Subject: Tracked robot to carry rescue tools

Hello,

We equip fire brigades for road and rail accidents. Crews still carry heavy hydraulic tools by hand over embankments and soft ground. We want a radio-driven tracked robot with an open tray that brings the tools to the casualty; the crew then works them by hand. We expect to take 60 a year. It is a middle-priced product: cost matters, but reliability comes first.

The payload is 250 kg. The tray takes our petrol power pack (550 x 450 mm, 500 mm high), a cutter-spreader, a rescue ram and two coils of hose. Its floor may be at most 750 mm above the ground, so that two people can load it.

It should drive at 1.5 m/s and cover 2 km on a charge, with 4 kW of drive power at 48 V to suit our chargers. Fully laden, it must climb and hold on a 25 degree slope in short stretches, climb a 150 mm step and turn on the spot. We need 100 mm of clearance under the hull. It works in rain, mud and hose spray, so IP64.

Our trailer has 1,650 x 1,200 mm of clear floor, and its axle leaves 317 kg for the robot without tools.

Anyone at the front or the back must be able to stop it, even if its electronics have crashed. A dead robot must be towable from either end with our shackles, which have 16 mm pins. Track adjustment must be possible on site with hand tools.

Regards

---

**What a laden track has to survive**

I estimate 319 kg empty, cables and coat included, so 569 kg laden.

- Slope: 569 x 9.81 x sin 25° = 2.36 kN, or 1.18 kN a track. The belt runs at a radius of 120 mm, so each sprocket needs 142 N m.
- Turning on the spot, with an assumed ground friction of 0.6 and 1,016 mm of ground contact: 0.6 x 5,582 N x 1.016 m / 4 = 851 N m. Over tracks 0.71 m apart that is 1.20 kN, or 144 N m a sprocket.
- Bump: one laden side weighs 2.8 kN. Landing suddenly on one wheel, I count it double: 5.6 kN.

**Decisions**

1. **The tray goes on top of the hull.** A well between the tracks would be lower, but the hull walls stand 380 mm apart and the power pack is 450 mm wide. On top, the tray floor lies at 670 mm. The tray's rear is open, so tools slide in at that height; slots along the sides and front take lashing straps.

2. **The motors lie lengthwise and right-angle reducers turn the corner.** Each 2 kW motor with brake and encoder is 245 mm long. Two end to end need 490 mm. Widening the bay by 110 mm makes the robot 1,181 mm wide, which leaves 19 mm of the trailer for both reducers.

3. **A chain stage follows the reducer, on the outside of the rear swing arm.** A sprocket straight on the 15:1 reducer would turn at 200 rpm, with a peak of only 165 N m against the 144 N m of a turn. A duplex 10B chain from 13 to 22 teeth gives 118 rpm. Nine track pitches of 84.5 mm a turn make 1.5 m/s. The arm swings on the tube that holds the jackshaft, so the chain's centres stay 256.5 mm apart while the sprocket moves.

4. **The drive torque is 140 N m rated and 280 N m peak at each sprocket.**
   - Slope and turn each exceed the rated torque and stay under the peak, so they are short efforts. Together they need about 142 + 130 = 272 N m, only 3% under the peak and at an assumed friction: no turning on the spot on the steepest slope when laden.
   - The reducer is rated at 200 N m and sees 165 N m.
   - Chain pull at peak is 165 N m / 33.2 mm = 5.0 kN.
   - The jackshaft's outer 6205 then carries 5.0 x 115 / 72 = 8.0 kN, against a static rating of about 7.8 kN. That is just over its limit at peak, which counts even for a moment, and half of it at rated torque. A bearing with a higher static rating must go in before release; the model doesn't have it yet.
   - The motor's 20 N m spring brake holds 20 x 15 x 22 / 13 = 508 N m against 142 N m.

5. **Every ground wheel is sprung.** The sprocket rides on the rear arm, two wheels on a pair of bogie arms, and road wheel and raised idler on the front arm. Six oil dampers with coil springs carry them. The bogie wheels are 56 mm wide and run in the 68 mm between the track's guide teeth.

6. **Two springs in a row hold track tension.** The arms change the track's path as they move. A light coil spring takes up slack; a 3.6 kN gas spring holds the pull in reverse. At rated torque the idler sees up to 2 x 1.17 = 2.3 kN. At peak, 4.7 kN, the gas spring gives way within its 5.9 kN range. An M16 screw sets both; a window in the arm lets a spanner reach it past the side plate.

7. **Each hull wall carries a closed steel box.** The wheels hang 162 mm outside the wall, and a flat 2.5 mm sheet would have to take that load as bending. A folded 3 mm frame, 39.5 mm deep, turns it into forces in the plane of two sheets. Pivot sockets and posts are welded to both.

8. **The bogie's outer stop post is a solid bar, hollow only in its outer half.** I estimate 11.4 kN on it, 164 mm from the frame. A 40 x 4 tube would see 11,400 x 164 / 3,710 = 504 MPa and bend. The bar sees 298 MPa at the frame and 303 MPa where its bore starts, against a yield of 345 MPa for S355 bar this thick. The inner post is nearer the frame (82 mm, 252 MPa) and stays a tube.

9. **The bay is sealed and has no fan.** Lids sit on foam that steel spacers stop at a third of squeeze, and all their nuts are closed. Washers keep the screws off the nuts' ends. The price is heat: full power is for short runs.

10. **Stopping does not pass through software.** One button is on the front lid and one at the tray's rear corner, in series on two channels. One channel drops the contactor and both brakes; the other disables the drivers.

11. **A dead robot is towed with its brakes opened from outside.** A socket on the tail takes 24 V for them. Two tow eyes stand at each end.

12. **Weight is saved in the large sheets and the battery.** Without these savings of 48.7 kg the robot would be 50 kg over the trailer's limit.
   - Tray, side plates and chain covers are aluminium, which costs more; in steel they would weigh 26.1 kg more. The tray's floor is 4 mm and its sides are 3 mm, where steel would take 2.5 and 2 mm.
   - The welded cowl is 1 mm steel, the hull pan and deck 1.5 mm. At 2 and 2.5 mm they would weigh 11.6 kg more.
   - The battery holds 40 Ah, in a case of 320 x 320 x 250 mm. One of 60 Ah for the same current would weigh 11 kg more.

**Making 60 a year**

- Hull, cowl and frames: laser-cut and folded S355, MIG welded, then powder coated. No tooling to pay off; parts need straight bends and open corners.
- Tray, side plates and chain covers: laser-cut and folded 5052 sheet, powder coated. Tray and covers are MIG welded; the tray's side rims are bent 5052 tube, its front rim, rails and stiffeners 6061.
- Arms and forks: 6061 plate, milled, with outlines a cutter can follow.
- Wheels, hubs, shafts, pins: turned. Wheel discs are then milled to spokes.
- Lids and shelf: laser-cut 5052 sheet.
- Slide pads and liners: laser-cut acetal.
- Bought: tracks, chains, chain sprockets, bearings, dampers, gas springs, motors, reducers, drivers, battery, switchgear, lamps.

**Cables**

- Battery to fuse, isolator and contactor: 25 mm²; on to each driver: 16 mm².
- Cables to the tail are tied over a hanger under the deck.
- Braking energy goes to two resistors outside, under the tail, on 9 mm silicone cable.
- The control board's 24 V supply has a plug of 5 mm pitch. No other socket there takes it, so it cannot feed the brake release by mistake.

**Assembly and service**

1. Weld each wall flat with its mount, tube, sockets, posts and frame; join the hull; coat it.
2. Bolt in the pivot pins, which come out again from outside.
3. Lower in the reducers with their motors; fit jackshafts and seals.
4. Slide on arms, wheels and dampers, leaving off the outer discs and outer arm plates.
5. Push each endless track on from the side, fit the outer pieces, set the tension.
6. Fit chains, side plates and covers; then battery, shelf, lids and tray.

The battery charges in place. Changing it means lifting tray, lid and shelf: workshop work.

**Check against the brief**

- 250 kg: to be tested on bumps; by calculation the stop post has only 14% in hand. The aluminium tray, and the 1.5 mm belly with its tow eyes, have to be tested for strength.
- Tools in the tray: met, but the cutter's grip stands out about 210 mm behind the floor, and its hose further still; the buyer has yet to say whether they may.
- Tray floor: met, 670 mm.
- 1.5 m/s: met. 4 kW at 48 V: met, for short runs; heating to be tested. Whether the buyer's chargers suit a lithium iron phosphate battery is still to be asked.
- 2 km: met on energy. 22 minutes at 4 kW is 1.5 kWh of 1.9 kWh. The sealed bay's heat over that time isn't worked out yet.
- 25 degrees: torque and brakes met; grip to be tested. Braking downhill with little load may leave up to 10 mm of track slack, an estimate; before release a calculation must show whether the track can then jump a tooth.
- 150 mm step: the idler's axis is at 322 mm, so the edge meets the track's rising run; the climb is to be tested.
- Turning on the spot: met on level ground at the assumed friction.
- 100 mm under the hull: 121 mm empty. Laden, I estimate 8 mm more travel in the front dampers, and 8 x 201 / 93 = 17 mm at the wheel; that leaves just over 100 mm, too close for an estimate: the springs' travel has to be calculated for the worst place of the load, then tested. Beside the tracks the inner arm plates are at 98 mm and the chain covers at 62 mm; I have to ask the buyer if these may lie below 100 mm.
- IP64: to be tested. It covers splashing; a hose's jet would need IPX5, so the buyer must say which is meant.
- Trailer floor: met, about 1,460 x 1,071 mm without tools.
- 317 kg: missed. The pieces come to 316 kg, and cables and coat to about 3 kg: 319 kg, 2 kg over, which would overload the trailer's axle. The estimate's error is larger than that. The weight has to be worked out in detail, and enough taken off to cover the error too; the model doesn't have that yet.
- Stopping and towing: met in layout, with 18 mm holes for the 16 mm pins; to be tested.
- Track adjustment with hand tools: met.
- Radio: receiver and aerial are in; the hand transmitter isn't in the model, and the response to a lost signal is undecided.
- Soft ground: 5,582 N on two tracks of 1,016 x 190 mm is 14.5 kPa; sinking to be tested.
- Reliability: not shown; bearings, chain and reducer need a life calculation.
- Price: not costed.

design.py (build123d, millimetres) builds the pieces and their assembly, and ends with product, the parts list, where each made piece names the folder of its shop programs. Its other words: bodies: what moves as one, the first standing still; joins: how the copies of a body hold; joints: a tree, each at 0 in the pose drawn; stops: copies that meet at the end of a range; loops: pins that close a linkage; couples: gears, screws, belts and cables; followers: pushed along until they touch; rolls: how it runs on the floor; springs: their two ends; cables: drawn only; order: each copy with the way it comes from, and how far; show: about six seconds of the product at work; along: threaded on before the wire is fixed; bends: pressed aside as the other moves; carries: the load of its use; yearly: how many are made in a year; spec: the ratings, loads, sizes and flows of such a product; drives: what moves each axis; tools: tool points with their payload. Part 1 of 5:

FILE: design.py
"""Tracked fire rescue robot: a skid-steered carrier with a tray of hydraulic rescue tools.

X runs forward, Y to the left and Z up from the floor. Axes across the robot are (x, z) pairs,
and a size that ends in _N is a distance from the centre plane.
"""
import functools
import math

from build123d import *


def polar(centre, radius, angle):
    return (centre[0] + radius * math.cos(math.radians(angle)), centre[1] + radius * math.sin(math.radians(angle)))


def bearing_of(a, b):
    return math.degrees(math.atan2(b[1] - a[1], b[0] - a[0]))


def seen_from(origin, angle, point):
    """A point in the coordinates of a link that lies at origin and points along angle."""
    return polar((0, 0), math.dist(origin, point), bearing_of(origin, point) - angle)


SIDES = (-1, 1)  # right, left
CLEAR = {3: 3.4, 4: 4.5, 5: 5.5, 6: 6.6, 8: 9, 10: 11, 12: 13}  # clearance holes
TIGHT = 0.01  # a shaft in a bearing's inner ring, k5
PRESS, HUB_PRESS = 0.04, 0.08  # an axle, and a hub, in their aluminium arm
SNUG = 0.02  # a key in its seat, P9, or a bearing in aluminium, N7
RUN = 0.08  # a pin in its bush
SLIP = 0.03  # a shaft in a reamed or bought hub that slides on; a bored one takes RUN
LEAD_IN, BUSH_LEAD_IN = 0.5, 1  # the larger clears the fillet under a bush's flange
END_FLOAT = 0.1

# Track
TRACK_N, TRACK_W, TRACK_PITCHES, FIRST_LUG = 355, 190, 37, 10  # the first lug lies so far ahead of the sprocket
BELT_T, LUG_H = 16, 22
LUG_FOOT, LUG_TOP, LUG_SLOPE = 28, 13, 14
LUG_BLOCK = (44, 56, 17)  # along, across, high
CLEAT, CLEAT_N, CLEAT_TURN = (52, 15, 11), 56, 50
TREAD_RIB, TREAD_RIB_N = (4, 1.5), (12, 38, 74)  # width, height; fine ribs along the belt, between the lugs
GUIDE_IN, GUIDE_OUT, GUIDE_H, GUIDE_FOOT, GUIDE_TOP = 34, 58, 25, 30, 12
RUNS_ON = BELT_T + LUG_H  # height of the lower run's inner face

# Chain stage, duplex 10B-2 to ISO 606
CHAIN_PITCH, CHAIN_LINKS, SMALL_TEETH, LARGE_TEETH = 15.875, 50, 13, 22
CHAIN_ROLLER, CHAIN_INSIDE, CHAIN_INNER, CHAIN_PLATE_H = 10.16, 9.65, 13.28, 14.73
TOOTH_W, CHAIN_HUB_L, SMALL_HUB, LARGE_HUB = 9, 30, (49, 38), (90, 57)  # diameters of the hub and of its taper bush, 1108 and 1610
CHAIN_N, STRANDS = 492, (0, 16.59)  # the inner strand, and both from there
SHOE_X, SHOE_W, SHOE_R, SHOE_T, SHOE_TRAVEL, SHOE_SPACER = 142, 64, 80, 8, 22, (8.4, 16, 8)  # takes up the chain's wear
SHOE_SCREWS = [(SHOE_X + s * 15, 0) for s in SIDES]

# Axes of the running gear
SPROCKET_R, IDLER_R, ROAD_R, CARRIER_R, BOGIE_R = 112, 103, 95, 68, 80
SPROCKET = (-558, RUNS_ON + SPROCKET_R)
REAR_ARM_L, REAR_ARM_TURN = 256.5, 215.5  # half a millimetre under the taut chain's centres
JACK = polar(SPROCKET, -REAR_ARM_L, REAR_ARM_TURN)
IDLER, ROAD, CARRIER = (560, 322), (458, RUNS_ON + ROAD_R), (-138, 425)
BOGIE_PIVOT, FRONT_PIVOT, FRONT_ARM_TURN = (-53, 271), (257, 294), -15
BOGIE_REACH = 175

# Ball bearings: bore, outside, width
B6204, B6205, B6206 = (20, 47, 14), (25, 52, 15), (30, 62, 16)
# Circlips, DIN 471 and 472: thickness, groove, groove width, lug, back, gap
SHAFT_CLIP = {20: (1.2, 19, 1.3, 4, 2.6, 3.6), 30: (1.5, 28.6, 1.6, 5, 3.5, 4.2), 35: (1.5, 33, 1.6, 5.6, 3.9, 5), 60: (2, 57, 2.15, 7.4, 5.8, 7)}
BORE_CLIP = {52: (2, 55, 2.15, 6.7, 4.7, 7.6), 62: (2, 65, 2.15, 7.3, 5.5, 8.1)}
# Keys, DIN 6885: width, height, length, depth in the shaft
CHAIN_KEY, COUPLING_KEY, WHEEL_KEY = (8, 7, 28, 4), (8, 7, 50, 4), (10, 8, 50, 5)
CHAIN_SEAT, COUPLING_SEAT = (8, 7, 40, 4), (8, 7, 60, 4)  # they run out at the shaft's end, for square-ended keys
KEYWAY_OVER = 3.3  # depth in the hub
# Moulded polymer bushes, which run dry and do not rust: bore, outside, length, flange, flange thickness
FRONT_BUSH, REAR_BUSH, BUSH_FILLET = (30, 34, 20, 42, 2), (65, 70, 20, 80, 2), 0.5
# O-rings that keep mud out of the pivots: bore, cord
FRONT_SEAL, REAR_SEAL, JOURNAL_SEAL, BOGIE_SEAL = (FRONT_BUSH[3], 2.5), (REAR_BUSH[3], 2.5), (REAR_BUSH[0], 3), (30, 2)

# Hull
BAY_N, HULL_T, PAN_T, COWL_T = 190, 2.5, 1.5, 1  # thickness of the walls, of pan and deck, and of the cowl
BEND_R = {1: 4, 1.5: 4, 2: 4, 2.5: 4, 3: 6, 4: 6}  # inside, by thickness
WALL_N = BAY_N + HULL_T
CLEARANCE = 121
FLOOR_Z = CLEARANCE + PAN_T
PAN_N = WALL_N + 2
DECK_Z, DECK_N, DECK_X = 635, 215, (-371, 655)
DECK_TOP = DECK_Z + COWL_T
DECK_UNDER = DECK_TOP - PAN_T
BAND_N, BAND_Z, BAND_X = 310, (568, 600), -232
TAIL_KNEE, TAIL_FOOT = (-602, 524), (-627, 421)
TAIL_N = 238
CORNER_SKIRT = [(-582, 400), (-410, 461), (-270, 531), (BAND_X, 550)]  # lower edge of the lamp's facet
NOSE_X, NOSE_N, NOSE_Z = 680, 235, (552, 605)
PAN_LINE = [TAIL_FOOT, (-505, 300), (-440, FLOOR_Z), (535, FLOOR_Z), (650, 455), (650, DECK_UNDER)]
BULKHEAD_X, SHELF_Z, BULKHEAD_LIP, BULKHEAD_WINDOW = (61, 393), 403, 32, (200, 156)
HATCHES = [(-275, 430), (536, 625)]  # from and to along the deck
HATCH_N, LID_N, LID_T, LID_LAP, LID_SCREW_N = 168, 214, 3, 24, 203
LID_SCREWS = (5, 2)  # along each side of each lid
GASKET_T, GASKET_HOLE, LID_SPACER = 6, 9.6, (6.4, 10, 4)  # the foam grips the spacers, and they stop the lid when it is squeezed by a third
LID_Z = DECK_TOP + LID_SPACER[2]
HANGER_X, HANGER_N, HANGER_Z, HANGER_D, HANGER_BEND = -310, 150, 600, 6, 12  # carries the cables to the tail
# On the tail: y, hole; all but the aerial and the vent are on the service panel
PANEL = {"isolator": (-92, 30.5), "fuse": (-32, 12.3), "release": (22, 12.3), "socket": (88, 28.5), "aerial": (168, 12.3), "vent": (-168, 12.3)}
SERVICE, SERVICE_PANEL, SERVICE_WINDOW = ("isolator", "fuse", "release", "socket"), (296, 98), (250, 60)
SERVICE_SCREWS = [(x, s * 39) for x in (-135, -45, 45, 135) for s in SIDES]
# One stop button stands on the front lid, and one in its box on the tray's left rear corner
STOP_AT, STOP_HOLE = (603, -100), 22.3
STATION_AT, STATION, STATION_SCREWS = (-555, 745), (68, 48, 4), [(s * 43, 0) for s in SIDES]  # side, depth, lugs
STATION_LEAD, STATION_SOCKET = (-555, 622), (168, 50)  # the socket's y, and its distance from the tail's knee
# Brake resistors, outside on the pan under the tail
RESISTOR, RESISTOR_FOOT, RESISTOR_ROW, RESISTOR_LEAD_N = (290, 60, 30), (20, 3), 46, 105
RESISTOR_HOLES = [s * (RESISTOR[0] + RESISTOR_FOOT[0]) / 2 for s in SIDES]
RESISTOR_SCREWS = [(x, s * RESISTOR_ROW) for s in SIDES for x in RESISTOR_HOLES]
RESISTOR_GLAND_HOLE, RESISTOR_CABLE_D = 16.3, 9
TOW_EYE, TOW_EYE_DOWN = (18, 17, 56, 10), 55  # hole, radius, foot, thickness
FENDER_SCREW = (601, 231)
LAMP, LAMP_LEAD, HULL_LEAD = (-422, 525), (-432, 578), (-470, 540)
GLAND_HOLE, CLINCH_HOLE, LAMP_CABLE_D = 12.3, 8.7, 6

# Frame: a closed box on each wall of the hull, through which the running gear's pins and posts are welded
FRAME_T, FRAME_N, FRAME_FRONT, FRAME_Z, TOWER_X, TOWER_TOP = 3, 232, 305, (226, 346), (-83, 63), 464
WELD_GAP, DRAIN_D = 0.4, 8
PILOT, PILOT_HOLE = (12, HULL_T), 12.2  # on the foot of each socket and post: it places the foot in the wall, and is plug welded from inside
PLATE_T, MOUNT, MOUNT_N, MOUNT_FACED, MOUNT_RECESS = 20, 150, 178, 0.5, 3.5
MOUNT_T, FRAME_END_X, FRAME_END_T = PLATE_T - MOUNT_FACED, JACK[0] + MOUNT / 2, 12

# Tray: each side is two leaning planes, y = y0 + along * dx + lean * dz from a point (x, y0, z)
TRAY_T, TRAY_SIDE_T, TRAY_Z = 4, 3, 670
TRAY_WALL, TRAY_CHEEK = ((-625, 320, 825), 0.115, 0.449), ((265, 433, 853), -0.125, 0.265)
TRAY_RIM = [(-708, 668), (-625, 825), (680, 960), (731, 917)]  # rear foot, rear top, front top, tip
TRAY_KNEE_Z, TRAY_CHIN_Z = 853, 590
TRAY_SKIRT = [(-715, 655), (-590, 552), (-417, 630), (-169, 627)]
TRAY_BOW = [(521, 622), (618, 842)]
TRAY_FLOOR_X, TRAY_LIP = (-695, 530), 22
TRAY_FRONT = [(612, 845), (722, 917)]
RIM_D, RIM_WALL, RIM_BEND, TUBE_PLUG = 18, 2, 40, (2.5, 12)
RIM_SLOT, RIM_SLOT_PITCH, RIM_SLOT_DOWN, WALL_SLOTS, CHEEK_SLOTS = (64, 22), 122, 33, 7, 3
REAR_SLOT = (-635, 748)
FRONT_SLOT, FRONT_SLOT_PITCH, FRONT_SLOT_DOWN, FRONT_SLOTS = (84, 34), 155, 32, 5
RAIL_X, RAIL, RAIL_L, RAIL_WALL = (-334, 484), (50, 30), 490, 2.5
STIFFENER, STIFFENER_N, STIFFENER_WALL = (40, 20), 120, 2
TRAY_BOLTS = [(x, y) for x in RAIL_X for y in (-170, 0, 170)]
RAIL_SLEEVE_D = 20  # wider than the screw's head, which clamps through it

# Drive unit: 130 flange, 110 spigot, four M8 on a 145 circle
FLANGE, SPIGOT_D, FLANGE_BOLTS = 130, 110, [polar((0, 0), 145 / 2, 45 + 90 * k) for k in range(4)]
GEARBOX, MOTOR_N, GEARBOX_INPUT, GEARBOX_RATIO, SHAFT_OUT = (140, 148), 95, 120, 15, 55
MOTOR_L, BRAKE_L, ENCODER_L, MOTOR_FLANGE_T, MOTOR_SHAFT_D = 165, 45, 35, 12, 22
TUBE_D, TUBE_SEAT_D, TUBE_BORE, TUBE_N, TUBE_END_N = 70, 60, 45, 188, 480
JACK_BEARING_N, JACK_START_N, SEAL_N, SEAL = (378, 450), MOUNT_N + SHAFT_OUT + 1, 478, (35, 52, 7)
COUPLING_D, COUPLING_N = 42, (JACK_START_N - 52, JACK_START_N + 51)
CHAIN_HUB_N = CHAIN_N - TOOTH_W / 2
SHAFT_END_N = CHAIN_HUB_N + CHAIN_HUB_L - 0.45
END_WASHER_D, END_WASHER_T = 44, 4

# Rear arm and drive axle
INNER_PLATE_N, INNER_PLATE_T, OUTER_PLATE_N, OUTER_PLATE_T, REAR_ARM_R = 236, 19, 453, 25, 52
THRUST_RING, JOURNAL_LIP = (TUBE_SEAT_D + 0.2, 88, 3), (66, 3.5)  # bore, outside, thickness; the lip that keeps the outer O-ring
ARM_POSTS = [(122, -28), (122, 28)]
POST_D, POST_TAP, ARM_POST_TAP, POST_SPIGOT = 30, 30, 36, (16, 8)  # the spigots keep the two plates' bores in line
REAR_HORN_L, REAR_HORN_TURN, HORN_R, HORN_RECESS = 88, 75, 18, (22, 5)
AXLE_START_N, AXLE_BEARING_N, AXLE_D, AXLE_COLLAR_D = 234, (238, 456), 35, 42
SPROCKET_IN, SPROCKET_POCKETS, POCKET_W, POCKET_DEEP, POCKET_L = 32, 9, 36, 28, 28
SPROCKET_W = TRACK_W / 2 - SPROCKET_IN

# Chain cover
COVER_R, COVER_T, COVER_N, STANDOFF_L = 88, 2, 457, 50
COVER_SCREWS = [(x, y) for x in (101, 183) for y in (-22, 22)]
COVER_SEAL = (3, 6, 1.5, 0.5)  # the gap that it fills, its grip on the back, its wall, its squeeze
COVER_FACE_N = OUTER_PLATE_N + OUTER_PLATE_T + COVER_T + STANDOFF_L

# Spoked wheels: two discs on a live axle
DISC_W, DISC_FACE, HUB_R, NUT_RECESS, DISC_BORE = 35, 14, 26, (36, 10), 20
SPOKES = 5
# radius, rim, spoke at the hub, spoke at the fork, branch, fork's radius, branch's angle, corner
IDLER_DISC = (IDLER_R, 6, 7, 12, 7, 70, 19, 3.5)
ROAD_DISC = (ROAD_R, 6, 7, 12, 7, 64, 19, 3.5)
CARRIER_DISC = (CARRIER_R, 4, 7, 6, 4, 43, 21, 3.5)
SPROCKET_DISC = (SPROCKET_R, 7, 12, 14, 8, 72, 19, 4.5)
BLOCK_T, WHEEL_COLLAR, AXLE_THREAD = 48, (25, 84), (16, 2, 27)
WHEEL_BOSS_R, WHEEL_SHOULDER_D, WHEEL_HUB_D = 38, 41, 56
WHEEL_SEAT = WHEEL_COLLAR[1] / 2 + B6204[2]  # from the middle to a bearing's outer face

# Front arm with its tensioner, along the arm from its pivot
# The fork slides on acetal. The tension bolt pushes it through two springs in a row, and is set until the light one just closes.
# The light coil spring (800 N) takes up slack when the arms droop; the gas spring (3600 N) holds the pull in reverse, and gives when they rise.
SLIDE_PLAY = 0.15
FRONT_ARM_T = BLOCK_T + 2 * SLIDE_PLAY
FRONT_ARM_L, FRONT_ARM_R, FRONT_BOSS_R, FRONT_HORN_L, FRONT_HORN_TURN = 215, 45, 32, 95, 73
TONGUE_W, TONGUE_X, RECOIL_IN, TAKE_UP = 46, 115, 30, 24
TENSION_BOLT, BOLT_HEAD_X, TENSION = (16, 50), 103, (-10, 12)
SPANNER_X, SPANNER_ROOM = (84, 130), 64  # the window for the bolt's head and lock nut, in the side plate's bite
GAS_SPRING, GAS_ROD_D, GAS_PISTON = (32, 62, 32), 16, (22, 40, 8)  # diameter, body, stroke; the piston's diameter, place and length
FOLLOWER_D, FOLLOWER_WIRE, FOLLOWER_COILS, FOLLOWER_L, FOLLOWER_FREE = 30, 4.5, 9.5, 62, 92
PLUNGER_HEAD, PLUNGER_D, PLUNGER_SOCKET, FORK_BORE = 8, 20, (16.25, 4), 32.25
FORK_KNEE, FORK_BAR, FORK_FILLET, FORK_DRAIN = (285, -52), 20, 12, ((271, -12), 5)
STOP_PIN, STOP_PIN_D, STOP_PIN_L = (270, 31), 10, 60
CHEEK_X, CHEEK_T, LINER_T, CHEEK_BOLTS = (60, FRONT_ARM_L), 4, 2, [(x, y) for x in (71, 142, 204) for y in (-36, 36)]
SLIDE_PAD, SLIDE_PAD_X, SLIDE_LUG = (80, 4), 173, 30  # length, thickness; its lugs stand in the cheeks
SLIDE_PAD_Y = TONGUE_W / 2 + SLIDE_PLAY + SLIDE_PAD[1] / 2

# Bogie
BOGIE_T, BOGIE_IN, BOGIE_HUB_R, BOGIE_END_R, BOGIE_HORN = 20, 31, 32, 22, (110, 62)
BOGIE_WHEEL = (BOGIE_REACH, RUNS_ON + BOGIE_R - BOGIE_PIVOT[1])
BOGIE_WHEEL_W, BOGIE_SEAT, BOGIE_SLEEVE_D, BOGIE_SLEEVE_SEAT = 56, 26, 48, 40
BOGIE_HOLLOW = (62, 144, 22)  # on each side: inside, outside, depth
BOGIE_OUT = BOGIE_IN + BOGIE_T + 1
SEAL_GROOVE, GREASE_GROOVE, GREASE_Z = (33.2, 2.5, 3), (32, 5), 20  # in the hub: diameter, width, and the land outside each seal
STOP_POSTS, STOP_POST = [polar(BOGIE_PIVOT, 106, a) for a in (-4, 184)], (40, 4, 135)  # tube: outside, wall, length; the arms meet it before their damper closes
LONG_POST_L, LONG_POST_HOLLOW = 215, 110  # for the outer arm, which leads on the right and trails on the left

# Pivot pins in their sockets, and the carrier's posts
PIN_D, PIN_COLLAR_D, PIN_SPIGOT, PIN_BOLT_N, PIN_BOLT_HOLE = 30, 50, 90, 250, 8.4
PIN_TIP, PIN_WAIST = (25, 20), (29, 20)  # the waist clears the socket where its weld to the frame shrinks it
PIN_SOCKET_D, PIN_SOCKET_L, PIVOTS = 45, 100, (BOGIE_PIVOT, FRONT_PIVOT)
PIN_N = WALL_N + PIN_SOCKET_L
CARRIER_POSTS = [(sum(TOWER_X) / 2 + s * 35, CARRIER[1]) for s in SIDES]

# Dampers, along their length from the body's eye
DAMPER_L, DAMPER_IN, DAMPER_OUT = 220, 28, 6
EYE_D, EYE_BORE, EYE_W, DAMPER_D, ROD_D, DAMPER_TOP, PISTON = 28, 20, 16, 33, 12, 150, (26, 112, 10)
SPRING_X, SPRING_L, SPRING_FREE = 30, 155, 164
SPRING, REAR_SPRING = (56, 10, 9), (50, 7.5, 9)  # outside, wire, coils: 116 N/mm, and 47 on the rear arm, which the track's pull helps to carry
BUFFER = (ROD_D, 28, 12)  # rubber, on the rod: it takes the last 5 mm of the stroke
SEAT_D, SEAT_T, SLEEVE_COLLAR_D, EYE_ROOM, LUG_EDGE, CLEVIS_DEEP = 50, 8, 32, EYE_W + 0.5, 18, 20
SLEEVE_SHORT = (INNER_PLATE_N - WALL_N - PLATE_T - EYE_ROOM) / 2
REAR_DAMPER_N = INNER_PLATE_N - SLEEVE_SHORT - EYE_ROOM / 2
SLEEVE_LONG = BOGIE_IN - EYE_ROOM / 2
REAR_HORN, FRONT_HORN = polar(JACK, REAR_HORN_L, REAR_HORN_TURN), polar(FRONT_PIVOT, FRONT_HORN_L, FRONT_HORN_TURN)
REAR_ANCHOR, FRONT_ANCHOR = polar(REAR_HORN, DAMPER_L, 1), polar(FRONT_HORN, DAMPER_L, 174)

# Side plate
SKIRT_N, SKIRT_T, SKIRT_LIP = 468, 2, 12
SKIRT_POSTS, SKIRT_POST_D = [(-240, 274), (-240, 323)], 16
SKIRT_HUB_D, SKIRT_SCREWS = 55, [polar((0, 0), 21, 90 * k) for k in range(4)]
SKIRT_TOP = [[(-312, 393), (-212, 439)], [(-25, 461), (407, 426)]]  # the two folded edges
SKIRT_BOTTOM = [(-296, 218), (-93, 218), (-69, 187), (-28, 187), (-9, 218), (217, 218), (274, 179), (309, 179)]
SKIRT_TABS, SKIRT_TAB_H = [(-265, -200), (-181, -117), (62, 107), (127, 140), (157, 207)], 5  # from and to along the lower edge
SKIRT_BITE, SKIRT_NOTCH_Z, SKIRT_GAP = [(330, 268), (399, 327), (400, 376)], 374, 9
SKIRT_HOLES = [(BOGIE_PIVOT, 50), (FRONT_PIVOT, 16), ((97, 331), 22), ((-117, 311), 16), ((-117, 269), 14)]
CHEVRON_Z, CHEVRON_H, CHEVRONS = 380, 20, [(-42, 7), (-20, 10), (4, 13)]  # x, width
FISHBONE_Z, FISHBONES, FISHBONE_W = 383, [(254, 23, 26), (289, 19, 22), (319, 16, 18), (345, 13, 15)], 4  # x, half height, shaft

# Electrics
BATTERY, BATTERY_X, TERMINALS = (320, 320, 250), 227, (366, 60)
PAD, PAD_X = (40, 270, 8), [BATTERY_X + s * 95 for s in SIDES]  # foam, squeezed by a third
CLEAT_SECTION, CLEAT_L, CLEAT_PLAY = (30, 3), 230, 3
RIB_TOP, RIB_L = FLOOR_Z + STIFFENER[1], 2 * BAY_N - WELD_GAP  # two ribs stiffen the belly, and keep the battery clear of a dent in it
SHELF_X, SHELF_N, SHELF_T, SHELF_SCREW_N, SHELF_SLOT = (-175, 428), 164, 6, 115, 6
SHELF_TOP = SHELF_Z + SHELF_T
FOOT_T = 5
# on the shelf: length, width, height, places
DRIVER, CONTACTOR, FUSE = (170, 116, 52, [(142, -92), (142, 92)]), (62, 50, 62, [(290, -10)]), (70, 34, 30, [(290, 115)])
SMALL_FUSE, CONVERTER, RECEIVER = (44, 22, 24, [(290, 58)]), (74, 64, 30, [(-88, 118)]), (64, 44, 22, [(-88, -130)])
MOTOR_LEAD_HOLES, LEAD_HOLE_D = [(-2, -MOTOR_N), (-2, MOTOR_N)], 56
GROMMET = (46, 64, 3)  # bore, flange, its thickness
BOARD, BOARD_AT, BOARD_T, BOARD_UP = (100, 180), (-100, -10), 1.6, 10
BOARD_HOLES = [(x * (BOARD[0] / 2 - 5), y * (BOARD[1] / 2 - 5)) for x in SIDES for y in (-1, 0, 1)]
BOARD_PLUGS = {"supply": (40, 42), "brake left": (40, 26), "drivers": (40, 8), "brake right": (40, -18), "contactor": (40, -44),
               "lamp left": (-40, 42), "stop": (-40, 22), "lamp right": (-40, -8), "radio": (-40, -42), "station": (-40, 64), "release": (40, 64)}

# Load in the tray: where each unit lies (x, y) and how it is turned
CUTTER_AT, RAM_AT, PUMP_AT = ((-204, -155), -3), ((-200, 250), 9), ((295, 70), -6)
CUTTER_Z, RAM_Z, GRIP_Z = 68, 46, 152  # axes above the tray's floor
HOOP_N, HOOP_D = 205, 28
HOOP_LINE = [(-245, 14), (195, 14), (268, 200), (268, 460), (-100, 476), (-245, 360)]
HOSE_D = 18
# turns of a coil: x of its middle, y, half length, height
RED_COIL = [(264, -186, 316, 578), (262, -207, 297, 548), (260, -228, 272, 515), (268, -249, 256, 490)]
DARK_COIL = [(222, -271, 255, 474), (305, -292, 238, 470), (322, -313, 232, 416)]

LOW = (Align.CENTER, Align.CENTER, Align.MIN)
HIGH = (Align.CENTER, Align.CENTER, Align.MAX)


# ---------------------------------------------------------------- Sketch and sheet helpers

def half_section(points):
    """The face that is revolved about Z, from (radius, z) points."""
    with BuildSketch(Plane.XZ) as section:
        with BuildLine():
            Polyline(*points, close=True)
        make_face()
    return section.sketch


def stepped(steps, start=0):
    """The (radius, z) outline of a shaft from (diameter, length) steps, with a lead-in on each outer corner."""
    points, z = [], start
    for k, (d, length) in enumerate(steps):
        before, after = steps[k - 1][0] if k else 0, steps[k + 1][0] if k + 1 < len(steps) else 0
        r, end = d / 2, z + length
        first, last = (1 if k == 0 else LEAD_IN), (1 if k + 1 == len(steps) else LEAD_IN)
        points += [(r - first, z), (r, z + first)] if d > before + 1 else [(r, z)]
        points += [(r, end - last), (r - last, end)] if d > after + 1 else [(r, end)]
        z = end
    return points


def shaft_section(steps, start=0, bore=0):
    points = stepped(steps, start)
    low, high, r = points[0][1], points[-1][1], bore / 2
    inside = [(r + LEAD_IN, high), (r, high - LEAD_IN), (r, low + LEAD_IN), (r + LEAD_IN, low)] if bore else [(0, high), (0, low)]
    return half_section(points + inside)


def ring_section(inside, outside, z, width):
    return half_section([(inside / 2, z), (outside / 2, z), (outside / 2, z + width), (inside / 2, z + width)])


def tapped_section(d, pitch, depth, z, way):
    """A blind tapped hole from z along way, with the drill's run-out and point."""
    r, drilled = (d - pitch) / 2, depth + 3 * pitch
    return half_section([(0, z), (d / 2, z), (d / 2, z + way * depth), (r, z + way * depth), (r, z + way * drilled), (0, z + way * (drilled + r * math.tan(math.radians(20))))])


def link_face(a, ra, b, rb):
    """Two circles and the tangents between them."""
    turn, open_by = bearing_of(a, b), math.degrees(math.acos((ra - rb) / math.dist(a, b)))
    with BuildSketch() as link:
        with BuildLine():
            ThreePointArc(polar(a, ra, turn + open_by), polar(a, ra, turn + 180), polar(a, ra, turn - open_by))
            Line(polar(a, ra, turn - open_by), polar(b, rb, turn - open_by))
            ThreePointArc(polar(b, rb, turn - open_by), polar(b, rb, turn), polar(b, rb, turn + open_by))
            Line(polar(b, rb, turn + open_by), polar(a, ra, turn + open_by))
        make_face()
    return link.sketch


def sharp_corners(sketch):
    """The corners of a sketch at which the outline kinks."""
    corners = []
    for vertex in sketch.vertices():
        point = Vector(vertex)
        ways = [e.tangent_at(t) for e in sketch.edges() for t in (0, 1) if (e.position_at(t) - point).length < 1e-4]
        if ways[0].cross(ways[1]).length > 0.02:
            corners.append(vertex)
    return corners


def normal_of(points):
    corners = [Vector(p) for p in points]
    return sum((a.cross(b) for a, b in zip(corners, corners[1:] + corners[:1])), Vector()).normalized()


def folded(facets, folds, thickness, outward):
    """Folded sheet. facets: the flat faces of its inner side, as corner points; folds: pairs of facets that a bend joins,
    from the first facet outward; outward: the side of the first facet that the metal lies on. Other shared edges are weld seams."""
    facets, radius = [[Vector(p) for p in facet] for facet in facets], BEND_R[thickness]
    sides = lambda k: list(zip(facets[k], facets[k][1:] + facets[k][:1]))
    same = lambda p, q: (p - q).length < 1e-3
    shared = lambda a, b: [(i, j, same(p, r)) for i, (p, q) in enumerate(sides(a)) for j, (r, s) in enumerate(sides(b)) if same(p, s) and same(q, r) or same(p, r) and same(q, s)]
    if normal_of(facets[0]).dot(Vector(outward)) < 0:
        facets[0].reverse()
    for a, b in folds:
        if shared(a, b)[0][2]:
            facets[b].reverse()
    normals = [normal_of(facet) for facet in facets]
    setback = {(a, i): 0.3 for a in range(len(facets)) for b in range(len(facets)) if a != b for i, _, _ in shared(a, b)}
    bends = []
    for a, b in folds:
        (i, j, _), angle = shared(a, b)[0], normals[a].get_angle(normals[b])
        along = (sides(a)[i][1] - sides(a)[i][0]).normalized()
        convex = normals[a].cross(normals[b]).dot(along) > 0
        setback[a, i] = setback[b, j] = (radius if convex else radius + thickness) * math.tan(math.radians(angle / 2))
        bends.append((a, i, b, j, along, angle, convex))
    trimmed = []
    for k, normal in enumerate(normals):
        lines = [(p + normal.cross((q - p).normalized()) * setback.get((k, i), 0), (q - p).normalized()) for i, (p, q) in enumerate(sides(k))]
        trimmed.append([p + u * ((q - p).cross(v).dot(normal) / u.cross(v).dot(normal)) for (p, u), (q, v) in zip(lines[-1:] + lines[:-1], lines)])
    solids = [Solid.extrude(Face(Wire.make_polygon(corners)), normal * thickness) for corners, normal in zip(trimmed, normals)]
    for a, i, b, j, along, angle, convex in bends:
        start, count = trimmed[a][i], len(facets[a])
        reach = lambda p: (p - start).dot(along)
        relief = lambda step: thickness * ((a, (i + step) % count) in setback or (b, (j - step) % len(facets[b])) in setback)
        first = max(0, reach(trimmed[b][(j + 1) % len(facets[b])])) + relief(-1)
        last = min(reach(trimmed[a][(i + 1) % count]), reach(trimmed[b][j])) - relief(1)
        p, q, through = start + along * first, start + along * last, normals[a] * thickness
        axis = Axis(start - normals[a] * radius, along) if convex else Axis(start + normals[a] * (radius + thickness), -along)
        solids.append(Solid.revolve(Face(Wire.make_polygon([p, q, q + through, p + through])), angle, axis))
    return solids[0].fuse(*solids[1:], tol=1e-4).clean()


def strip(line, half_widths):
    """Facets of a strip that follows an (x, z) line."""
    edges = [[(x, -n, z), (x, n, z)] for (x, z), n in zip(line, half_widths)]
    return [a + b[::-1] for a, b in zip(edges, edges[1:])]


def both_sides(points):
    return list(points) + [(x, -y, z) for x, y, z in reversed(points)]


def plane_across(a, b, distance):
    """A plane on the facet that runs from a to b in (x, z), with X across the robot and Z to the right of that way."""
    x, z = polar(a, distance, bearing_of(a, b))
    nx, nz = polar((0, 0), 1, bearing_of(a, b) - 90)
    return Plane((x, 0, z), x_dir=(0, 1, 0), z_dir=(nx, 0, nz))


# ---------------------------------------------------------------- Hull and cowl

def slope_z(x):
    return DECK_Z + (x - DECK_X[0]) * (DECK_Z - TAIL_KNEE[1]) / (DECK_X[0] - TAIL_KNEE[0])


def shoulder_n(z):
    return DECK_N + (DECK_Z - z) * (BAND_N - DECK_N) / (DECK_Z - BAND_Z[1])


def corner_point(x, z):
    """A point on the upright facet that carries the lamp."""
    return (x, BAND_N + (x - BAND_X) * (BAND_N - TAIL_N) / (BAND_X - TAIL_KNEE[0]), z)


def crossing(gap, low, high):
    """Where gap(), which is linear, is zero."""
    return low + (high - low) * gap(low) / (gap(low) - gap(high))


def brow_point(z):
    return (DECK_X[1] + (NOSE_X - DECK_X[1]) * (DECK_Z - z) / (DECK_Z - NOSE_Z[1]), shoulder_n(z), z)


PEAK_X = crossing(lambda x: corner_point(x, 0)[1] - shoulder_n(slope_z(x)), TAIL_KNEE[0], DECK_X[0])
REAR_PEAK = corner_point(PEAK_X, slope_z(PEAK_X))  # where shoulder, tail and lamp facet meet
FRONT_PEAK = brow_point(crossing(lambda z: brow_point(z)[1] - NOSE_N - (NOSE_X - brow_point(z)[0]) * (BAND_N - NOSE_N) / (NOSE_X - DECK_X[1]), NOSE_Z[1], DECK_Z))
PANEL_PLANE = plane_across(TAIL_KNEE, TAIL_FOOT, math.dist(TAIL_KNEE, TAIL_FOOT) / 2)
SLOPE_PLANE = plane_across((DECK_X[0], DECK_Z), TAIL_KNEE, math.dist((DECK_X[0], DECK_Z), TAIL_KNEE) - STATION_SOCKET[1])
RESISTOR_PLANE = plane_across(*PAN_LINE[:2], math.dist(*PAN_LINE[:2]) / 2)


def corner_plane(s, point):
    x, n, z = corner_point(*point)
    return Plane((x, s * n, z), x_dir=(0, 0, 1), z_dir=(TAIL_N - BAND_N, s * (BAND_X - TAIL_KNEE[0]), 0))


def shoulder_plane(s):
    """On the fender's slope, at its screw."""
    x, n = FENDER_SCREW
    return Plane((x, s * n, crossing(lambda z: shoulder_n(z) - n, BAND_Z[1], DECK_Z)), x_dir=(1, 0, 0), z_dir=(0, s * (DECK_Z - BAND_Z[1]), BAND_N - DECK_N))


def make_hull_pan():
    with BuildPart() as pan:
        facets = strip(PAN_LINE, [PAN_N] * len(PAN_LINE))
        add(folded([facets[k] for k in (2, 1, 0, 3, 4)], [(0, 1), (1, 2), (0, 3), (3, 4)], PAN_T, (0, 0, -1)))
        with BuildSketch(RESISTOR_PLANE):
            with Locations(*RESISTOR_SCREWS):
                Circle(CLEAR[6] / 2)
            with GridLocations(2 * RESISTOR_LEAD_N, 0, 2, 1):
                Circle(RESISTOR_GLAND_HOLE / 2)
        extrude(amount=PAN_T, mode=Mode.SUBTRACT)
    return pan.part


def make_tow_eye():
    """Stands on the pan, in line with a wall."""
    hole, radius, foot, thickness = TOW_EYE
    ends = [(s * foot / 2, 0) for s in SIDES]
    flank = 2 * math.degrees(math.atan2(foot / 2, radius)) - 90
    with BuildPart() as eye:
        with BuildSketch(Plane.YZ):
            with BuildLine():
                crown = ThreePointArc(*[polar((0, radius), radius, a) for a in (flank, 90, 180 - flank)])
                Polyline(crown @ 1, *ends, crown @ 0)
            make_face()
            with Locations((0, radius)):
                Circle(hole / 2, mode=Mode.SUBTRACT)
        extrude(amount=thickness / 2, both=True)
    return eye.part


def make_hull_side():
    ridge = (crossing(lambda x: slope_z(x) - DECK_UNDER, TAIL_KNEE[0], DECK_X[0]), DECK_UNDER)
    with BuildPart() as side:
        with BuildSketch() as plate:
            Polygon(*PAN_LINE, ridge, TAIL_KNEE, align=None)
            fillet([v for v in plate.vertices() if any(math.dist((v.X, v.Y), p) < 0.1 for p in [TAIL_KNEE, *PAN_LINE[1:-1]])], BEND_R[HULL_T] + 1)
            with Locations(JACK):  # mount and frame end are let in
                Rectangle(MOUNT + WELD_GAP, MOUNT + WELD_GAP, mode=Mode.SUBTRACT)
            with Locations((FRAME_END_X + FRAME_END_T / 2, sum(FRAME_Z) / 2)):
                Rectangle(FRAME_END_T + WELD_GAP, FRAME_Z[1] - FRAME_Z[0] + WELD_GAP, mode=Mode.SUBTRACT)
            with Locations(HULL_LEAD):
                Circle(GLAND_HOLE / 2, mode=Mode.SUBTRACT)
            with Locations(*PIVOTS, *STOP_POSTS, *SKIRT_POSTS, *CARRIER_POSTS):
                Circle(PILOT_HOLE / 2, mode=Mode.SUBTRACT)
        extrude(amount=HULL_T / 2, both=True)
    return side.part


def frame_box(corners, holes):
    """On the left wall: a face with a flange along three of its sides, and a hole for each post."""
    face = [(x, FRAME_N - FRAME_T, z) for x, z in corners]
    flanges = [[p, q, (q[0], WALL_N, q[2]), (p[0], WALL_N, p[2])] for p, q in zip(face, face[1:])]
    with BuildPart(mode=Mode.PRIVATE) as box:
        add(folded([face, *flanges], [(0, 1), (0, 2), (0, 3)], FRAME_T, (0, 1, 0)))
        with BuildSketch(Plane.XZ.offset(-FRAME_N)):
            for places, d in holes:
                with Locations(*places):
                    Circle((d + WELD_GAP) / 2)
        extrude(amount=FRAME_T, mode=Mode.SUBTRACT)
    return box.part


def make_left_frame():
    rear, front, low, high = FRAME_END_X + FRAME_END_T, FRAME_FRONT - FRAME_T, FRAME_Z[0] + FRAME_T, FRAME_Z[1] - FRAME_T
    with BuildPart() as frame:
        add(frame_box([(rear, low), (front, low), (front, high), (rear, high)], [(PIVOTS, PIN_SOCKET_D), (STOP_POSTS, STOP_POST[0]), (SKIRT_POSTS, SKIRT_POST_D)]))
        with Locations(((rear + front) / 2, WALL_N + 2 * DRAIN_D, low)):
            Cylinder(DRAIN_D / 2, FRAME_T, align=HIGH, mode=Mode.SUBTRACT)  # vent and drain
    return frame.part


def make_right_frame():
    with BuildPart() as frame:
        add(make_left_frame())
        mirror(about=Plane.XZ, mode=Mode.REPLACE)
    return frame.part


def make_frame_tower():
    """Stands on the frame and takes the carrier's posts; turned round, it fits the other side."""
    middle, half, top = sum(TOWER_X) / 2, (TOWER_X[1] - TOWER_X[0]) / 2 - FRAME_T, TOWER_TOP - FRAME_T
    with BuildPart() as tower:
        add(frame_box([(-half, FRAME_Z[1]), (-half, top), (half, top), (half, FRAME_Z[1])], [([(x - middle, z) for x, z in CARRIER_POSTS], POST_D)]))
    return tower.part


def make_frame_end():
    """Closes the frame behind, and hands the mount's bending on to it."""
    with BuildPart() as end:
        with BuildSketch(Plane.YZ):
            Rectangle(FRAME_N - MOUNT_N, FRAME_Z[1] - FRAME_Z[0])
        extrude(amount=FRAME_END_T)
    return end.part


def make_damper_lug():
    with BuildPart() as lug:
        with BuildSketch() as plate:
            with Locations((-LUG_EDGE, LUG_EDGE)):
                Rectangle(TOWER_X[0] - REAR_ANCHOR[0] + LUG_EDGE, REAR_ANCHOR[1] + LUG_EDGE - FRAME_Z[1], align=(Align.MIN, Align.MAX))
            fillet(plate.vertices().group_by(Axis.Y)[-1].sort_by(Axis.X)[0], LUG_EDGE)
            Circle(12 / 2, mode=Mode.SUBTRACT)  # M12
        extrude(amount=PLATE_T / 2, both=True)
    return lug.part


def mount_outline():
    with BuildSketch() as outline:
        RectangleRounded(MOUNT, MOUNT, 1)
        Circle((TUBE_SEAT_D + WELD_GAP) / 2, mode=Mode.SUBTRACT)
    return outline.sketch


def make_drive_mount():
    """The reducer's face and spigot are turned true to the drive tube after the two are welded."""
    with BuildPart() as mount:
        extrude(mount_outline(), amount=MOUNT_T)
        Cylinder(SPIGOT_D / 2, MOUNT_RECESS, align=LOW, mode=Mode.SUBTRACT)
        with Locations(*FLANGE_BOLTS):
            Hole(CLEAR[8] / 2)
    return mount.part


# The rear arm turns on two stainless journals; the inner one stands between two thrust rings, against the tube's shoulder
JOURNAL_L = INNER_PLATE_T + 2 * (REAR_BUSH[4] + END_FLOAT)
JOURNAL_N = (INNER_PLATE_N - REAR_BUSH[4] - END_FLOAT, TUBE_END_N - 1 - JOURNAL_L)
JOURNAL_STEPS = [(REAR_BUSH[0] - RUN, JOURNAL_L)]
THRUST_N = (JOURNAL_N[0] - THRUST_RING[2], JOURNAL_N[0] + JOURNAL_L)
TUBE_STEPS = [(TUBE_SEAT_D - RUN, MOUNT_N + MOUNT_T - TUBE_N), (TUBE_D, THRUST_N[0] - MOUNT_N - MOUNT_T), (TUBE_SEAT_D - RUN, TUBE_END_N - THRUST_N[0])]
TUBE_GROOVE_Z, TUBE_SEAT_Z, TUBE_CLIP_Z = THRUST_N[1] + THRUST_RING[2] - TUBE_N, JACK_BEARING_N[0] - TUBE_N, JACK_BEARING_N[1] + B6205[2] - TUBE_N
TUBE_WAIST = [(TUBE_SEAT_D / 2, 80), (29.5, 83), (29.5, 262), (TUBE_SEAT_D / 2, 265)]  # room for the coat, over which the inner journal slides


def make_drive_tube():
    r, seat, top = TUBE_BORE / 2, B6205[1] / 2, TUBE_END_N - TUBE_N
    with BuildPart() as tube:
        revolve(half_section(stepped(TUBE_STEPS) + [(seat + LEAD_IN, top), (seat, top - LEAD_IN), (seat, TUBE_SEAT_Z), (r, TUBE_SEAT_Z), (r, 0)]), Axis.Z)
        revolve(half_section(TUBE_WAIST), Axis.Z, mode=Mode.SUBTRACT)
        revolve(ring_section(SHAFT_CLIP[60][1], TUBE_D, TUBE_GROOVE_Z, SHAFT_CLIP[60][2]), Axis.Z, mode=Mode.SUBTRACT)
        revolve(ring_section(TUBE_BORE, BORE_CLIP[52][1], TUBE_CLIP_Z, BORE_CLIP[52][2]), Axis.Z, mode=Mode.SUBTRACT)
    return tube.part


def make_journal():
    with BuildPart() as journal:
        revolve(shaft_section(JOURNAL_STEPS, bore=TUBE_SEAT_D), Axis.Z)
    return journal.part


def make_thrust_ring():
    return ring(*THRUST_RING)


def make_stop_post():
    d, wall, length = STOP_POST
    with BuildPart() as tube:
        revolve(ring_section(d - 2 * wall, d, 0, length), Axis.Z)
    return tube.part


POST_FOOT_STEPS = [(STOP_POST[0] - 2 * STOP_POST[1] - WELD_GAP, 8), PILOT]


def make_post_foot():
    """Centres a stop post on the wall."""
    with BuildPart() as foot:
        revolve(shaft_section(POST_FOOT_STEPS, -POST_FOOT_STEPS[0][1]), Axis.Z)
    return foot.part


LONG_POST_STEPS, LONG_POST_BORE = [PILOT, (STOP_POST[0], LONG_POST_L)], STOP_POST[0] - 2 * STOP_POST[1]


def make_long_stop_post():
    """Stops the outer bogie arm: solid where it leaves the frame, and hollow at its free end"""
    with BuildPart() as bar:
        revolve(shaft_section(LONG_POST_STEPS, -PILOT[1]), Axis.Z)
        with Locations((0, 0, LONG_POST_L)):
            Hole(LONG_POST_BORE / 2, LONG_POST_HOLLOW)
    return bar.part


BULKHEAD_NUT_X = 23


def make_bulkhead():
    """Ties the two frames together. It stands on the pan with its face at x = 0; those round the battery carry the shelf on their lips."""
    top, n = SHELF_Z - FRAME_T - FLOOR_Z, BAY_N - WELD_GAP / 2
    with BuildPart() as bulkhead:
        add(folded(strip([(FRAME_T, 0), (FRAME_T, top), (BULKHEAD_LIP + FRAME_T, top)], [n] * 3), [(0, 1)], FRAME_T, (-1, 0, 0)))
        with BuildSketch(Plane.YZ):
            with Locations((0, top / 2)):
                RectangleRounded(*BULKHEAD_WINDOW, 30)  # air and lightness
        extrude(amount=FRAME_T, mode=Mode.SUBTRACT)
        with BuildSketch(Plane.XY.offset(top)):
            with Locations(*[(BULKHEAD_NUT_X, s * SHELF_SCREW_N) for s in SIDES]):
                Circle(CLINCH_HOLE / 2)
        extrude(amount=FRAME_T, mode=Mode.SUBTRACT)
    return bulkhead.part


def make_belly_rib():
    with BuildPart() as rib:
        extrude(box_section(STIFFENER, STIFFENER_WALL), amount=RIB_L / 2, both=True)
    return rib.part


def make_battery_cleat():
    leg, wall = CLEAT_SECTION
    with BuildPart() as cleat:
        with BuildSketch(Plane.YZ):
            Polygon((0, 0), (leg, 0), (leg, wall), (wall, wall), (wall, leg), (0, leg), align=None)
        extrude(amount=CLEAT_L / 2, both=True)
    return cleat.part


def lid_screws(k):
    """Screws of a lid, about its middle: a row outside each hull wall and one at each end."""
    half = (HATCHES[k][1] - HATCHES[k][0] + LID_LAP) / 2
    row = [-half + 2 * half * i / (LID_SCREWS[k] - 1) for i in range(LID_SCREWS[k])]
    return [(x, s * LID_SCREW_N) for s in SIDES for x in row] + [(-half, 0), (half, 0)]


LID_X = [(a + b) / 2 for a, b in HATCHES]
DECK_SCREWS = [(LID_X[k] + x, y) for k in range(2) for x, y in lid_screws(k)]


def make_deck():
    with BuildPart() as deck:
        with BuildSketch():
            with Locations((sum(DECK_X) / 2, 0)):
                Rectangle(DECK_X[1] - DECK_X[0], 2 * DECK_N)
            for x, (rear, front) in zip(LID_X, HATCHES):
                with Locations((x, 0)):
                    RectangleRounded(front - rear, 2 * HATCH_N, 10, mode=Mode.SUBTRACT)
            with Locations(*TRAY_BOLTS):
                Circle(CLEAR[10] / 2, mode=Mode.SUBTRACT)
            with Locations(*DECK_SCREWS):
                Circle(CLEAR[6] / 2, mode=Mode.SUBTRACT)
        extrude(amount=PAN_T)
    return deck.part


def lid(k, thickness, open_middle):
    length = HATCHES[k][1] - HATCHES[k][0]
    with BuildPart() as plate:
        with BuildSketch():
            RectangleRounded(length + 2 * LID_LAP, 2 * LID_N, 10)
            if open_middle:
                RectangleRounded(length, 2 * HATCH_N, 10, mode=Mode.SUBTRACT)
            with Locations(*lid_screws(k)):
                Circle((GASKET_HOLE if open_middle else CLEAR[6]) / 2, mode=Mode.SUBTRACT)
        extrude(amount=thickness)
    return plate.part


def make_main_lid():
    return lid(0, LID_T, False)


def make_front_lid():
    with BuildPart() as plate:
        add(lid(1, LID_T, False))
        with Locations((STOP_AT[0] - LID_X[1], STOP_AT[1])):
            Hole(STOP_HOLE / 2)
    return plate.part


def make_main_gasket():
    return lid(0, GASKET_T, True)


def make_front_gasket():
    return lid(1, GASKET_T, True)


def make_service_panel():
    with BuildPart() as panel:
        with BuildSketch():
            RectangleRounded(*SERVICE_PANEL, 10)
            with Locations(*SERVICE_SCREWS):
                Circle(CLEAR[6] / 2, mode=Mode.SUBTRACT)
            for y, d in map(PANEL.get, SERVICE):
                with Locations((y, 0)):
                    Circle(d / 2, mode=Mode.SUBTRACT)
        extrude(amount=LID_T)
    return panel.part


def make_service_gasket():
    with BuildPart() as gasket:
        with BuildSketch():
            RectangleRounded(*SERVICE_PANEL, 10)
            RectangleRounded(*SERVICE_WINDOW, 10, mode=Mode.SUBTRACT)
            with Locations(*SERVICE_SCREWS):
                Circle(GASKET_HOLE / 2, mode=Mode.SUBTRACT)
        extrude(amount=GASKET_T)
    return gasket.part

def make_left_fender():
    knee, band_end = corner_point(BAND_X, BAND_Z[1]), (DECK_X[1], BAND_N, BAND_Z[1])
    shoulder = [(DECK_X[0], DECK_N, DECK_Z), REAR_PEAK, knee, band_end, FRONT_PEAK, (DECK_X[1], DECK_N, DECK_Z)]
    band = [knee, corner_point(*CORNER_SKIRT[-1]), (BAND_X + 38, BAND_N, BAND_Z[0]), (DECK_X[1] - 120, BAND_N, BAND_Z[0]), (DECK_X[1], BAND_N, NOSE_Z[0]), band_end]
    corner = [REAR_PEAK, *[corner_point(*p) for p in (TAIL_KNEE, TAIL_FOOT, *CORNER_SKIRT)], knee]
    with BuildPart() as fender:
        add(folded([shoulder, band, corner], [(0, 1), (0, 2)], COWL_T, (0, 0, 1)))
        for plane, d in ((corner_plane(1, LAMP), CLEAR[8]), (corner_plane(1, LAMP_LEAD), GLAND_HOLE), (shoulder_plane(1), CLEAR[8])):
            with BuildSketch(plane):
                Circle(d / 2)
            extrude(amount=COWL_T, mode=Mode.SUBTRACT)
    return fender.part


def make_right_fender():
    with BuildPart() as fender:
        add(make_left_fender())
        mirror(about=Plane.XZ, mode=Mode.REPLACE)
    return fender.part


def make_tail():
    slope = both_sides([(DECK_X[0], DECK_N, DECK_Z), REAR_PEAK, corner_point(*TAIL_KNEE)])
    face = both_sides([corner_point(*TAIL_KNEE), corner_point(*TAIL_FOOT)])
    with BuildPart() as tail:
        add(folded([slope, face], [(0, 1)], COWL_T, (0, 0, 1)))
        with BuildSketch(PANEL_PLANE):
            RectangleRounded(*SERVICE_WINDOW, 10)
            with Locations(*SERVICE_SCREWS):
                Circle(CLEAR[6] / 2)
            for y, d in (PANEL["aerial"], PANEL["vent"]):
                with Locations((y, 0)):
                    Circle(d / 2)
        extrude(amount=COWL_T, mode=Mode.SUBTRACT)
        with BuildSketch(SLOPE_PLANE):
            with Locations((STATION_SOCKET[0], 0)):
                Circle(GLAND_HOLE / 2)
        extrude(amount=COWL_T, mode=Mode.SUBTRACT)
    return tail.part


def make_nose():
    low, top = (NOSE_X, NOSE_N, NOSE_Z[0]), (NOSE_X, NOSE_N, NOSE_Z[1])
    brow = both_sides([top, FRONT_PEAK, (DECK_X[1], DECK_N, DECK_Z)])
    hip = [low, (DECK_X[1], BAND_N, NOSE_Z[0]), (DECK_X[1], BAND_N, BAND_Z[1]), FRONT_PEAK, top]
    with BuildPart() as nose:
        add(folded([both_sides([low, top]), brow, hip, [(x, -y, z) for x, y, z in hip]], [(0, 1), (0, 2), (0, 3)], COWL_T, (1, 0, 0)))
    return nose.part


# ---------------------------------------------------------------- Tray

def tray_n(plane, x, z, out=0):
    """How far out one of the side's planes lies at x, z; out moves the plane along its normal."""
    (x0, n0, z0), along, lean = plane
    return n0 + along * (x - x0) + lean * (z - z0) + out * math.hypot(1, along, lean)


def tray_point(x, z, out=0):
    return (x, min(tray_n(TRAY_WALL, x, z, out), tray_n(TRAY_CHEEK, x, z, out)), z)


def tray_crease(z, out=0):
    return tray_point(crossing(lambda x: tray_n(TRAY_WALL, x, z, out) - tray_n(TRAY_CHEEK, x, z, out), 0, 500), z, out)


def wall_plane(point, along=(1, 0)):
    """On the inner face of the tray's left wall, with Z outward and X along an (x, z) way."""
    _, widen, lean = TRAY_WALL
    return Plane(tray_point(*point), x_dir=(along[0], widen * along[0] + lean * along[1], along[1]), z_dir=(-widen, 1, -lean))


def tray_side():
    knee, chin = tray_crease(TRAY_KNEE_Z), tray_crease(TRAY_CHIN_Z)
    rear_top, front_top = tray_point(*TRAY_RIM[1]), tray_point(*TRAY_RIM[2])
    wall = [rear_top, *[tray_point(*p) for p in TRAY_SKIRT], chin, knee]
    cheek = [knee, chin, *[tray_point(*p) for p in (*TRAY_BOW, TRAY_RIM[3])], front_top]
    with BuildPart() as side:
        add(folded([wall, cheek], [(0, 1)], TRAY_SIDE_T, (0, 1, 0)))
        for facet, start, end, count in ((wall, rear_top, knee, WALL_SLOTS), (cheek, knee, front_top, CHEEK_SLOTS)):
            inward = normal_of(facet) * (-1 if normal_of(facet).Y > 0 else 1)
            with BuildSketch(Plane((Vector(start) + Vector(end)) / 2, x_dir=Vector(end) - Vector(start), z_dir=inward)):
                with Locations((0, -RIM_SLOT_DOWN)):
                    with GridLocations(RIM_SLOT_PITCH, 0, count, 1):
                        SlotOverall(*RIM_SLOT)  # for lashing straps
            extrude(amount=-TRAY_SIDE_T, mode=Mode.SUBTRACT)
        with BuildSketch(wall_plane(REAR_SLOT, polar((0, 0), 1, bearing_of(TRAY_SKIRT[0], TRAY_RIM[1])))):
            SlotOverall(*RIM_SLOT)
        extrude(amount=TRAY_SIDE_T, mode=Mode.SUBTRACT)
    return side.part


def make_left_tray_side():
    with BuildPart() as side:
        add(tray_side())
        for point, places, d in ((STATION_AT, STATION_SCREWS, CLEAR[6]), (STATION_LEAD, [(0, 0)], GLAND_HOLE)):
            with BuildSketch(wall_plane(point)):
                with Locations(*places):
                    Circle(d / 2)
            extrude(amount=TRAY_SIDE_T, mode=Mode.SUBTRACT)
    return side.part


def make_right_tray_side():
    with BuildPart() as side:
        add(tray_side())
        mirror(about=Plane.XZ, mode=Mode.REPLACE)
    return side.part


TRAY_LIP_PLANE = plane_across(*TRAY_FRONT, math.dist(*TRAY_FRONT) - FRONT_SLOT_DOWN)


def make_tray_floor():
    inset = -0.44 * TRAY_T  # the lower edge just clears the leaning side, to which it is welded
    edge = lambda x, z: tray_point(x, z, inset)
    rear, front = edge(TRAY_FLOOR_X[0], TRAY_Z), edge(TRAY_FLOOR_X[1], TRAY_Z)
    floor = both_sides([rear, tray_crease(TRAY_Z, inset), front])
    lip = both_sides([rear, edge(TRAY_FLOOR_X[0], TRAY_Z - TRAY_LIP)])
    wall, brim = both_sides([front, edge(*TRAY_FRONT[0])]), both_sides([edge(*p) for p in TRAY_FRONT])
    with BuildPart() as tray:
        add(folded([floor, lip, wall, brim], [(0, 1), (0, 2), (2, 3)], TRAY_T, (0, 0, -1)))
        with BuildSketch(TRAY_LIP_PLANE):
            with GridLocations(FRONT_SLOT_PITCH, 0, FRONT_SLOTS, 1):
                RectangleRounded(*FRONT_SLOT, 13)
        extrude(amount=TRAY_T, mode=Mode.SUBTRACT)
        with BuildSketch(Plane.XY.offset(TRAY_Z)):
            with Locations(*TRAY_BOLTS):
                Circle(CLEAR[10] / 2)
        extrude(amount=-TRAY_T, mode=Mode.SUBTRACT)
    return tray.part


def rim_line(s):
    """The corners of the tube that is welded round the outside of a tray side."""
    out = TRAY_SIDE_T + RIM_D / 2 + 0.3
    shift = lambda plane: Vector(-plane[1], 1, -plane[2]).normalized() * out
    line = [Vector(tray_point(*p)) + shift(TRAY_WALL) for p in TRAY_RIM[:2]]
    line += [Vector(tray_crease(TRAY_KNEE_Z + shift(TRAY_WALL).Z, out))] + [Vector(tray_point(*p)) + shift(TRAY_CHEEK) for p in TRAY_RIM[2:]]
    return [Vector(p.X, s * p.Y, p.Z) for p in line]


def rounded_path(corners, radius, close=False):
    """Straights and bends through corner points."""
    corners, edges = [Vector(p) for p in corners], []
    if close:
        corners = [(corners[0] + corners[1]) / 2, *corners[1:], corners[0], (corners[0] + corners[1]) / 2]
    start = corners[0]
    for k, (a, b, c) in enumerate(zip(corners, corners[1:], corners[2:])):
        u, v = (b - a).normalized(), (c - b).normalized()
        back = (radius[k] if isinstance(radius, list) else radius) * math.tan(math.radians(u.get_angle(v) / 2))
        edges += [Edge.make_line(start, b - u * back), Edge.make_tangent_arc(b - u * back, u, b + v * back)]
        start = b + v * back
    return Wire(edges + [Edge.make_line(start, corners[-1])])


def rim(s):
    path = rounded_path(rim_line(s), RIM_BEND)
    with BuildPart() as tube:
        with BuildSketch(Plane(path @ 0, z_dir=path % 0)):
            Circle(RIM_D / 2)
            Circle(RIM_D / 2 - RIM_WALL, mode=Mode.SUBTRACT)
        sweep(path=path)
    return tube.part


def make_left_rim():
    return rim(1)


def make_right_rim():
    return rim(-1)


FRONT_RIM = polar(polar(TRAY_FRONT[1], RIM_D / 2 + 0.1, bearing_of(*TRAY_FRONT)), TRAY_T / 2, bearing_of(*TRAY_FRONT) - 90)
FRONT_RIM_L = 2 * math.floor(tray_point(FRONT_RIM[0] + RIM_D / 4, FRONT_RIM[1] - RIM_D / 2)[1])


def make_front_rim():
    """Solid, as the sides leave no way in for a plug"""
    with BuildPart() as bar:
        with BuildSketch(Plane.XZ):
            Circle(RIM_D / 2)
        extrude(amount=FRONT_RIM_L / 2, both=True)
    return bar.part


HANGER_LINE = [Vector(0, s * HANGER_N, z) for s, z in ((-1, DECK_UNDER), (-1, HANGER_Z), (1, HANGER_Z), (1, DECK_UNDER))]


def make_cable_hanger():
    path = rounded_path(HANGER_LINE, HANGER_BEND)
    with BuildPart() as rod:
        with BuildSketch(Plane(path @ 0, z_dir=path % 0)):
            Circle(HANGER_D / 2)
        sweep(path=path)
    return rod.part


def box_section(size, wall):
    with BuildSketch(Plane.YZ) as section:
        RectangleRounded(*size, 2 * wall)
        RectangleRounded(size[0] - 2 * wall, size[1] - 2 * wall, wall, mode=Mode.SUBTRACT)
    return section.sketch


RAIL_HOLES, RAIL_HOLE_D = sorted({y for _, y in TRAY_BOLTS}), RAIL_SLEEVE_D + 0.25
STIFFENER_L = RAIL_X[1] - RAIL_X[0] - RAIL[0]


def make_tray_rail():
    with BuildPart() as rail:
        extrude(box_section(RAIL, RAIL_WALL), amount=RAIL_L / 2, both=True)
        with Locations(*[(x, 0) for x in RAIL_HOLES]):
            Cylinder(RAIL_HOLE_D / 2, RAIL[1], mode=Mode.SUBTRACT)
    return rail.part


def make_rail_sleeve():
    with BuildPart() as sleeve:
        revolve(ring_section(CLEAR[10], RAIL_SLEEVE_D, 0, RAIL[1]), Axis.Z)
    return sleeve.part


def make_tray_stiffener():
    with BuildPart() as stiffener:
        extrude(box_section(STIFFENER, STIFFENER_WALL), amount=STIFFENER_L / 2, both=True)
    return stiffener.part
